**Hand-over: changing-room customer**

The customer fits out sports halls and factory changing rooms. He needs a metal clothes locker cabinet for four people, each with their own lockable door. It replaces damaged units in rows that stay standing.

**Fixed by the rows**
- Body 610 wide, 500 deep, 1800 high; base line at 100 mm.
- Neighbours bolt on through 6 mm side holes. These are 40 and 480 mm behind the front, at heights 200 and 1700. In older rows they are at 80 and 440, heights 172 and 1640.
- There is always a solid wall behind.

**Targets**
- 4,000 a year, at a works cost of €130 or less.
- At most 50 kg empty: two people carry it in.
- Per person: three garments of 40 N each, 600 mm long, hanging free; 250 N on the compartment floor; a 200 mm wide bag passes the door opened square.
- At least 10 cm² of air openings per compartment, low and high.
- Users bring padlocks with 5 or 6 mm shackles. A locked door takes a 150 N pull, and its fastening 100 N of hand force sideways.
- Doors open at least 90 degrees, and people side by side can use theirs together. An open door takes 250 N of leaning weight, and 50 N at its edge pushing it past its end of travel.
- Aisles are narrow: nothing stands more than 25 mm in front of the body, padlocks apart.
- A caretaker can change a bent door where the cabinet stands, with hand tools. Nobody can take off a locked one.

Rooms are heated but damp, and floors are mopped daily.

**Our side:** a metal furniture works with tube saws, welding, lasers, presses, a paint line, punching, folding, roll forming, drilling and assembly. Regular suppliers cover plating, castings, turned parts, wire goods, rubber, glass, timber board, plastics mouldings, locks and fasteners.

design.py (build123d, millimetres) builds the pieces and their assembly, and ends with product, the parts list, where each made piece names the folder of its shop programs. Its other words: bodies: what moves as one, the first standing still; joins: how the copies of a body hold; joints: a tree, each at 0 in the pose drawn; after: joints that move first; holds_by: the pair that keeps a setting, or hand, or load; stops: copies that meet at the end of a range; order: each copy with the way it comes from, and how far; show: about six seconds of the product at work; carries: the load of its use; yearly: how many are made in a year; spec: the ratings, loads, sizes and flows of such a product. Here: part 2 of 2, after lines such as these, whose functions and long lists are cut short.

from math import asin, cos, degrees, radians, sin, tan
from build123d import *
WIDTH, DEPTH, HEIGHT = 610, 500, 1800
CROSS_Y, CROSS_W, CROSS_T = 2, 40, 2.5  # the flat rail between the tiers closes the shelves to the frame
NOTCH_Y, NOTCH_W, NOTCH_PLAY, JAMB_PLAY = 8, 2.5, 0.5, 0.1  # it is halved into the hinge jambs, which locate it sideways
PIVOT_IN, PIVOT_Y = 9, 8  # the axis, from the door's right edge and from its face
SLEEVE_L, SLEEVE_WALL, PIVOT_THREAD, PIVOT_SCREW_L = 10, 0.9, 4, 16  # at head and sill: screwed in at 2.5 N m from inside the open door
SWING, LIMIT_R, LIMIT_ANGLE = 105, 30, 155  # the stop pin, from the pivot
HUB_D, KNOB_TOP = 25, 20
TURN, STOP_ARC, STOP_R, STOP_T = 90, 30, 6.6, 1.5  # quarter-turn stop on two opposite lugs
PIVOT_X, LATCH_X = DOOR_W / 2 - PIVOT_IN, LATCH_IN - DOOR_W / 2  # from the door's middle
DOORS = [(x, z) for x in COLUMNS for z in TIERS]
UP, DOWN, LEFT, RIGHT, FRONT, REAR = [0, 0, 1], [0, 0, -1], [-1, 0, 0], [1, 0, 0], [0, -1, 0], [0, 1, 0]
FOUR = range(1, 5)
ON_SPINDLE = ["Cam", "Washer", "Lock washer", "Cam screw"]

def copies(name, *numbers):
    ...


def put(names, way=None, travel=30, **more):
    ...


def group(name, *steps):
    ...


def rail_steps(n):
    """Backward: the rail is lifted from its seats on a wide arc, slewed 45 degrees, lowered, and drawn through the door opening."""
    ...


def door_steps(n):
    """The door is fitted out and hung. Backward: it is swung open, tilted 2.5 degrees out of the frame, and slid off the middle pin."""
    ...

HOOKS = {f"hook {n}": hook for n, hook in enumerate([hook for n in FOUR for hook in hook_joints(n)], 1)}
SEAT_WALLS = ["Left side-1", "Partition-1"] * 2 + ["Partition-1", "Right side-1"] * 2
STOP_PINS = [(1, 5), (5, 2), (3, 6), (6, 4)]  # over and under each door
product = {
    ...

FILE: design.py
    "joins": [
        *[[wall, plate, "weld"] for wall in ("Left side-1", "Right side-1", "Partition-1", "Back-1") for plate in ("Floor-1", "Top-1")],
        *[[wall, "Back-1", "weld"] for wall in ("Left side-1", "Right side-1", "Partition-1", "Shelf-1", "Shelf-2")],
        *[[f"Shelf-{n}", other, "weld"] for n, side in ((1, "Left side-1"), (2, "Right side-1")) for other in (side, "Partition-1", "Cross rail-1")],
        *[[f"Pivot lug-{n}", "Top-1" if n % 2 else "Floor-1", "weld"] for n in FOUR],
        *[[f"Pivot pin-{n}", f"Pivot lug-{n}" if n <= 4 else "Cross rail-1", "press"] for n in range(1, 9)],
        *[["Centre post-1", other, "weld"] for other in ("Partition-1", "Floor-1", "Top-1")],
        ["Plinth tie-1", "Plinth-1", "weld"],
        *[[f"Rail seat-{n}", wall, "weld"] for n, wall in enumerate(SEAT_WALLS, 1)],
        *[[f"{name}-{n}", f"Door-{(n + 1) // 2}", "weld"] for name in ("Stiffener", "Pivot plate") for n in range(1, 9)],
        *[[f"Brace-{n}", f"Door-{n}", "weld"] for n in FOUR],
        *[[f"{bush}-{n}", f"Pivot plate-{2 * n - k}", "snap"] for k, bush in enumerate(("Lower bush", "Upper bush")) for n in FOUR],
        *[[f"Damper-{n}", "Left side-1" if n <= 4 else "Centre post-1", "snap"] for n in range(1, 9)],
        *[[f"Rail rivet-{n}", f"Rail-{(n + 1) // 2}", "stake"] for n in range(1, 9)],  # pulled from below: its end swells inside the tube
        # Medium-strength threadlocker locks each pivot screw in its lug and fills the bore of its sleeve
        *[[f"Pivot screw-{n}", f"{name}-{n}", "glue"] for name in ("Pivot lug", "Pivot sleeve") for n in FOUR],
        *[[f"Knob cap-{n}", f"Knob-{n}", "glue"] for n in FOUR],
        *[[f"Glide-{n}", "Plinth-1", "snap"] for n in FOUR],
    ],
    "joints": [
        *[{"name": f"door {n}", "type": "hinge", "on": "body", "moves": f"door {n}", "at": [x + PIVOT_X, PIVOT_Y, z], "axis": UP,
           "range": [0, SWING], "after": {f"latch {n}": TURN}} for n, (x, z) in enumerate(DOORS, 1)],
        *[{"name": f"latch {n}", "type": "hinge", "on": f"door {n}", "moves": f"latch {n}", "at": [x + LATCH_X, 0, z], "axis": FRONT,
           "range": [0, TURN], "holds_by": [f"Wave washer-{n}", f"Knob-{n}"]} for n, (x, z) in enumerate(DOORS, 1)],
        *[{"name": name, "type": "slide", "on": "body", "moves": name, "at": at, "axis": RIGHT, "range": list(ends)}
          for name, (copy, at, ends) in HOOKS.items()],
    ],
    "stops": [
        *[{"joint": f"door {n}", "at": 0, "between": [f"Door-{n}", f"Damper-{2 * n}"]} for n in FOUR],
        *[{"joint": f"door {n}", "at": SWING, "between": [f"Pivot plate-{2 * n - 1 + k}", f"Pivot pin-{pin}"]}
          for n, pins in enumerate(STOP_PINS, 1) for k, pin in enumerate(pins)],
        *[{"joint": f"latch {n}", "at": at, "between": [f"Stop washer-{n}", f"Housing-{n}"]} for n in FOUR for at in (0, TURN)],
        *[{"joint": name, "at": end, "between": [copy, other]} for name, (copy, at, ends) in HOOKS.items() for end, other in ends.items()],
    ],
    "order": [  # the weldments are powder coated before anything else is fitted to them
        *[group(f"lug {n}", put([f"Pivot lug-{n}"]), put([f"Pivot pin-{n}"], UP if n % 2 else DOWN)) for n in FOUR],
        put(["Floor-1"]),
        *[put([f"@lug {n}"], path=[[0, 0, -15], [0, 50, 0], [0, 0, -100]]) for n in (2, 4)],
        group("partition", put(["Partition-1"]), put(["Cross rail-1"], path=[[0, NOTCH_Y - CROSS_Y, 0], [WIDTH, 0, 0]]), put(["Centre post-1"], FRONT),
              put(copies("Rail seat", 2, 4), LEFT), put(copies("Rail seat", 5, 7), RIGHT)),
        put(["@partition"], UP),
        put(["Shelf-1"], LEFT, 50),
        put(["Shelf-2"], RIGHT, 50),
        group("top", put(["Top-1"]), *[put([f"@lug {n}"], path=[[0, 50, 0], [0, 0, -50]]) for n in (1, 3)]),
        put(["@top"], UP, 40),
        put(["Back-1"], REAR),
        group("left side", put(["Left side-1"]), put(copies("Rail seat", 1, 3), RIGHT)),
        put(["@left side"], path=[[0, -25, 0], [-50, 0, 0]]),
        group("right side", put(["Right side-1"]), put(copies("Rail seat", 6, 8), LEFT)),
        put(["@right side"], path=[[0, -25, 0], [50, 0, 0]]),
        group("plinth", put(["Plinth-1"]), put(["Plinth tie-1"], REAR)),
        put(["@plinth"], DOWN),
        *[put(copies("Plinth nut", n, n + 1), path=[[0, 0, 10], [way * 40, 0, 0], [0, 0, -200]]) for n, way in ((1, 1), (3, -1))],
        put(copies("Plinth screw", *FOUR), DOWN, 120),
        put(copies("Glide", *FOUR), DOWN),
        put(copies("Damper", *range(1, 9)), FRONT),
        put(copies("Pivot pin", 5, 6, 7, 8), path=[[0, 0, 30], [0, -50, 0]]),
        *[step for n in FOUR for step in rail_steps(n)],
        *[put([f"Rail rivet-{n}", f"Rivet mandrel-{n}"], path=[[0, 0, -20], [45 if n % 2 else -45, 0, 0], [0, -DEPTH, 0]]) for n in range(1, 9)],
        *[step for n in FOUR for step in door_steps(n)],
        # The rest is fitted while the doors stand open
        *[put([f"@pivot {n}", f"@pivot {n + 2}"], path=[[0, 0, way * PIVOT_SCREW_L], [-30, 0, 0], [0, 50, 0]]) for n, way in ((1, -1), (2, 1))],
        *[put(copies(name, *FOUR), REAR) for name in ON_SPINDLE],
    ],
    "show": [
        {"move": {"latch 1": TURN, "latch 4": TURN}, "seconds": 0.8},
        {"move": {"door 1": SWING, "door 4": 95}, "seconds": 1.5},
        {"move": {"hook 1": -45, "hook 2": -30, "hook 11": 30, "hook 12": 45}, "seconds": 0.7},
        {"move": {"hook 1": 0, "hook 2": 0, "hook 11": 0, "hook 12": 0}, "seconds": 0.7},
        {"move": {"door 1": 0, "door 4": 0}, "seconds": 1.5},
        {"move": {"latch 1": 0, "latch 4": 0}, "seconds": 0.8},
    ],
    "carries": [{"on": copies("Hook", 1, 2, 3), "newtons": 150}, {"on": ["Shelf-1"], "newtons": 300}, {"on": ["Floor-1"], "newtons": 600}],
    "spec": {"size": [WIDTH, DEPTH + KNOB_TOP, HEIGHT], "grams": 45000,
             "loads": [{"on": "Knob-1", "newtons": 200, "way": FRONT}, {"joint": "latch 1", "newton_metres": 3},
                       {"on": "Door-3", "newtons": 300, "way": DOWN}, {"joint": "door 1", "newtons": 60}]},
}
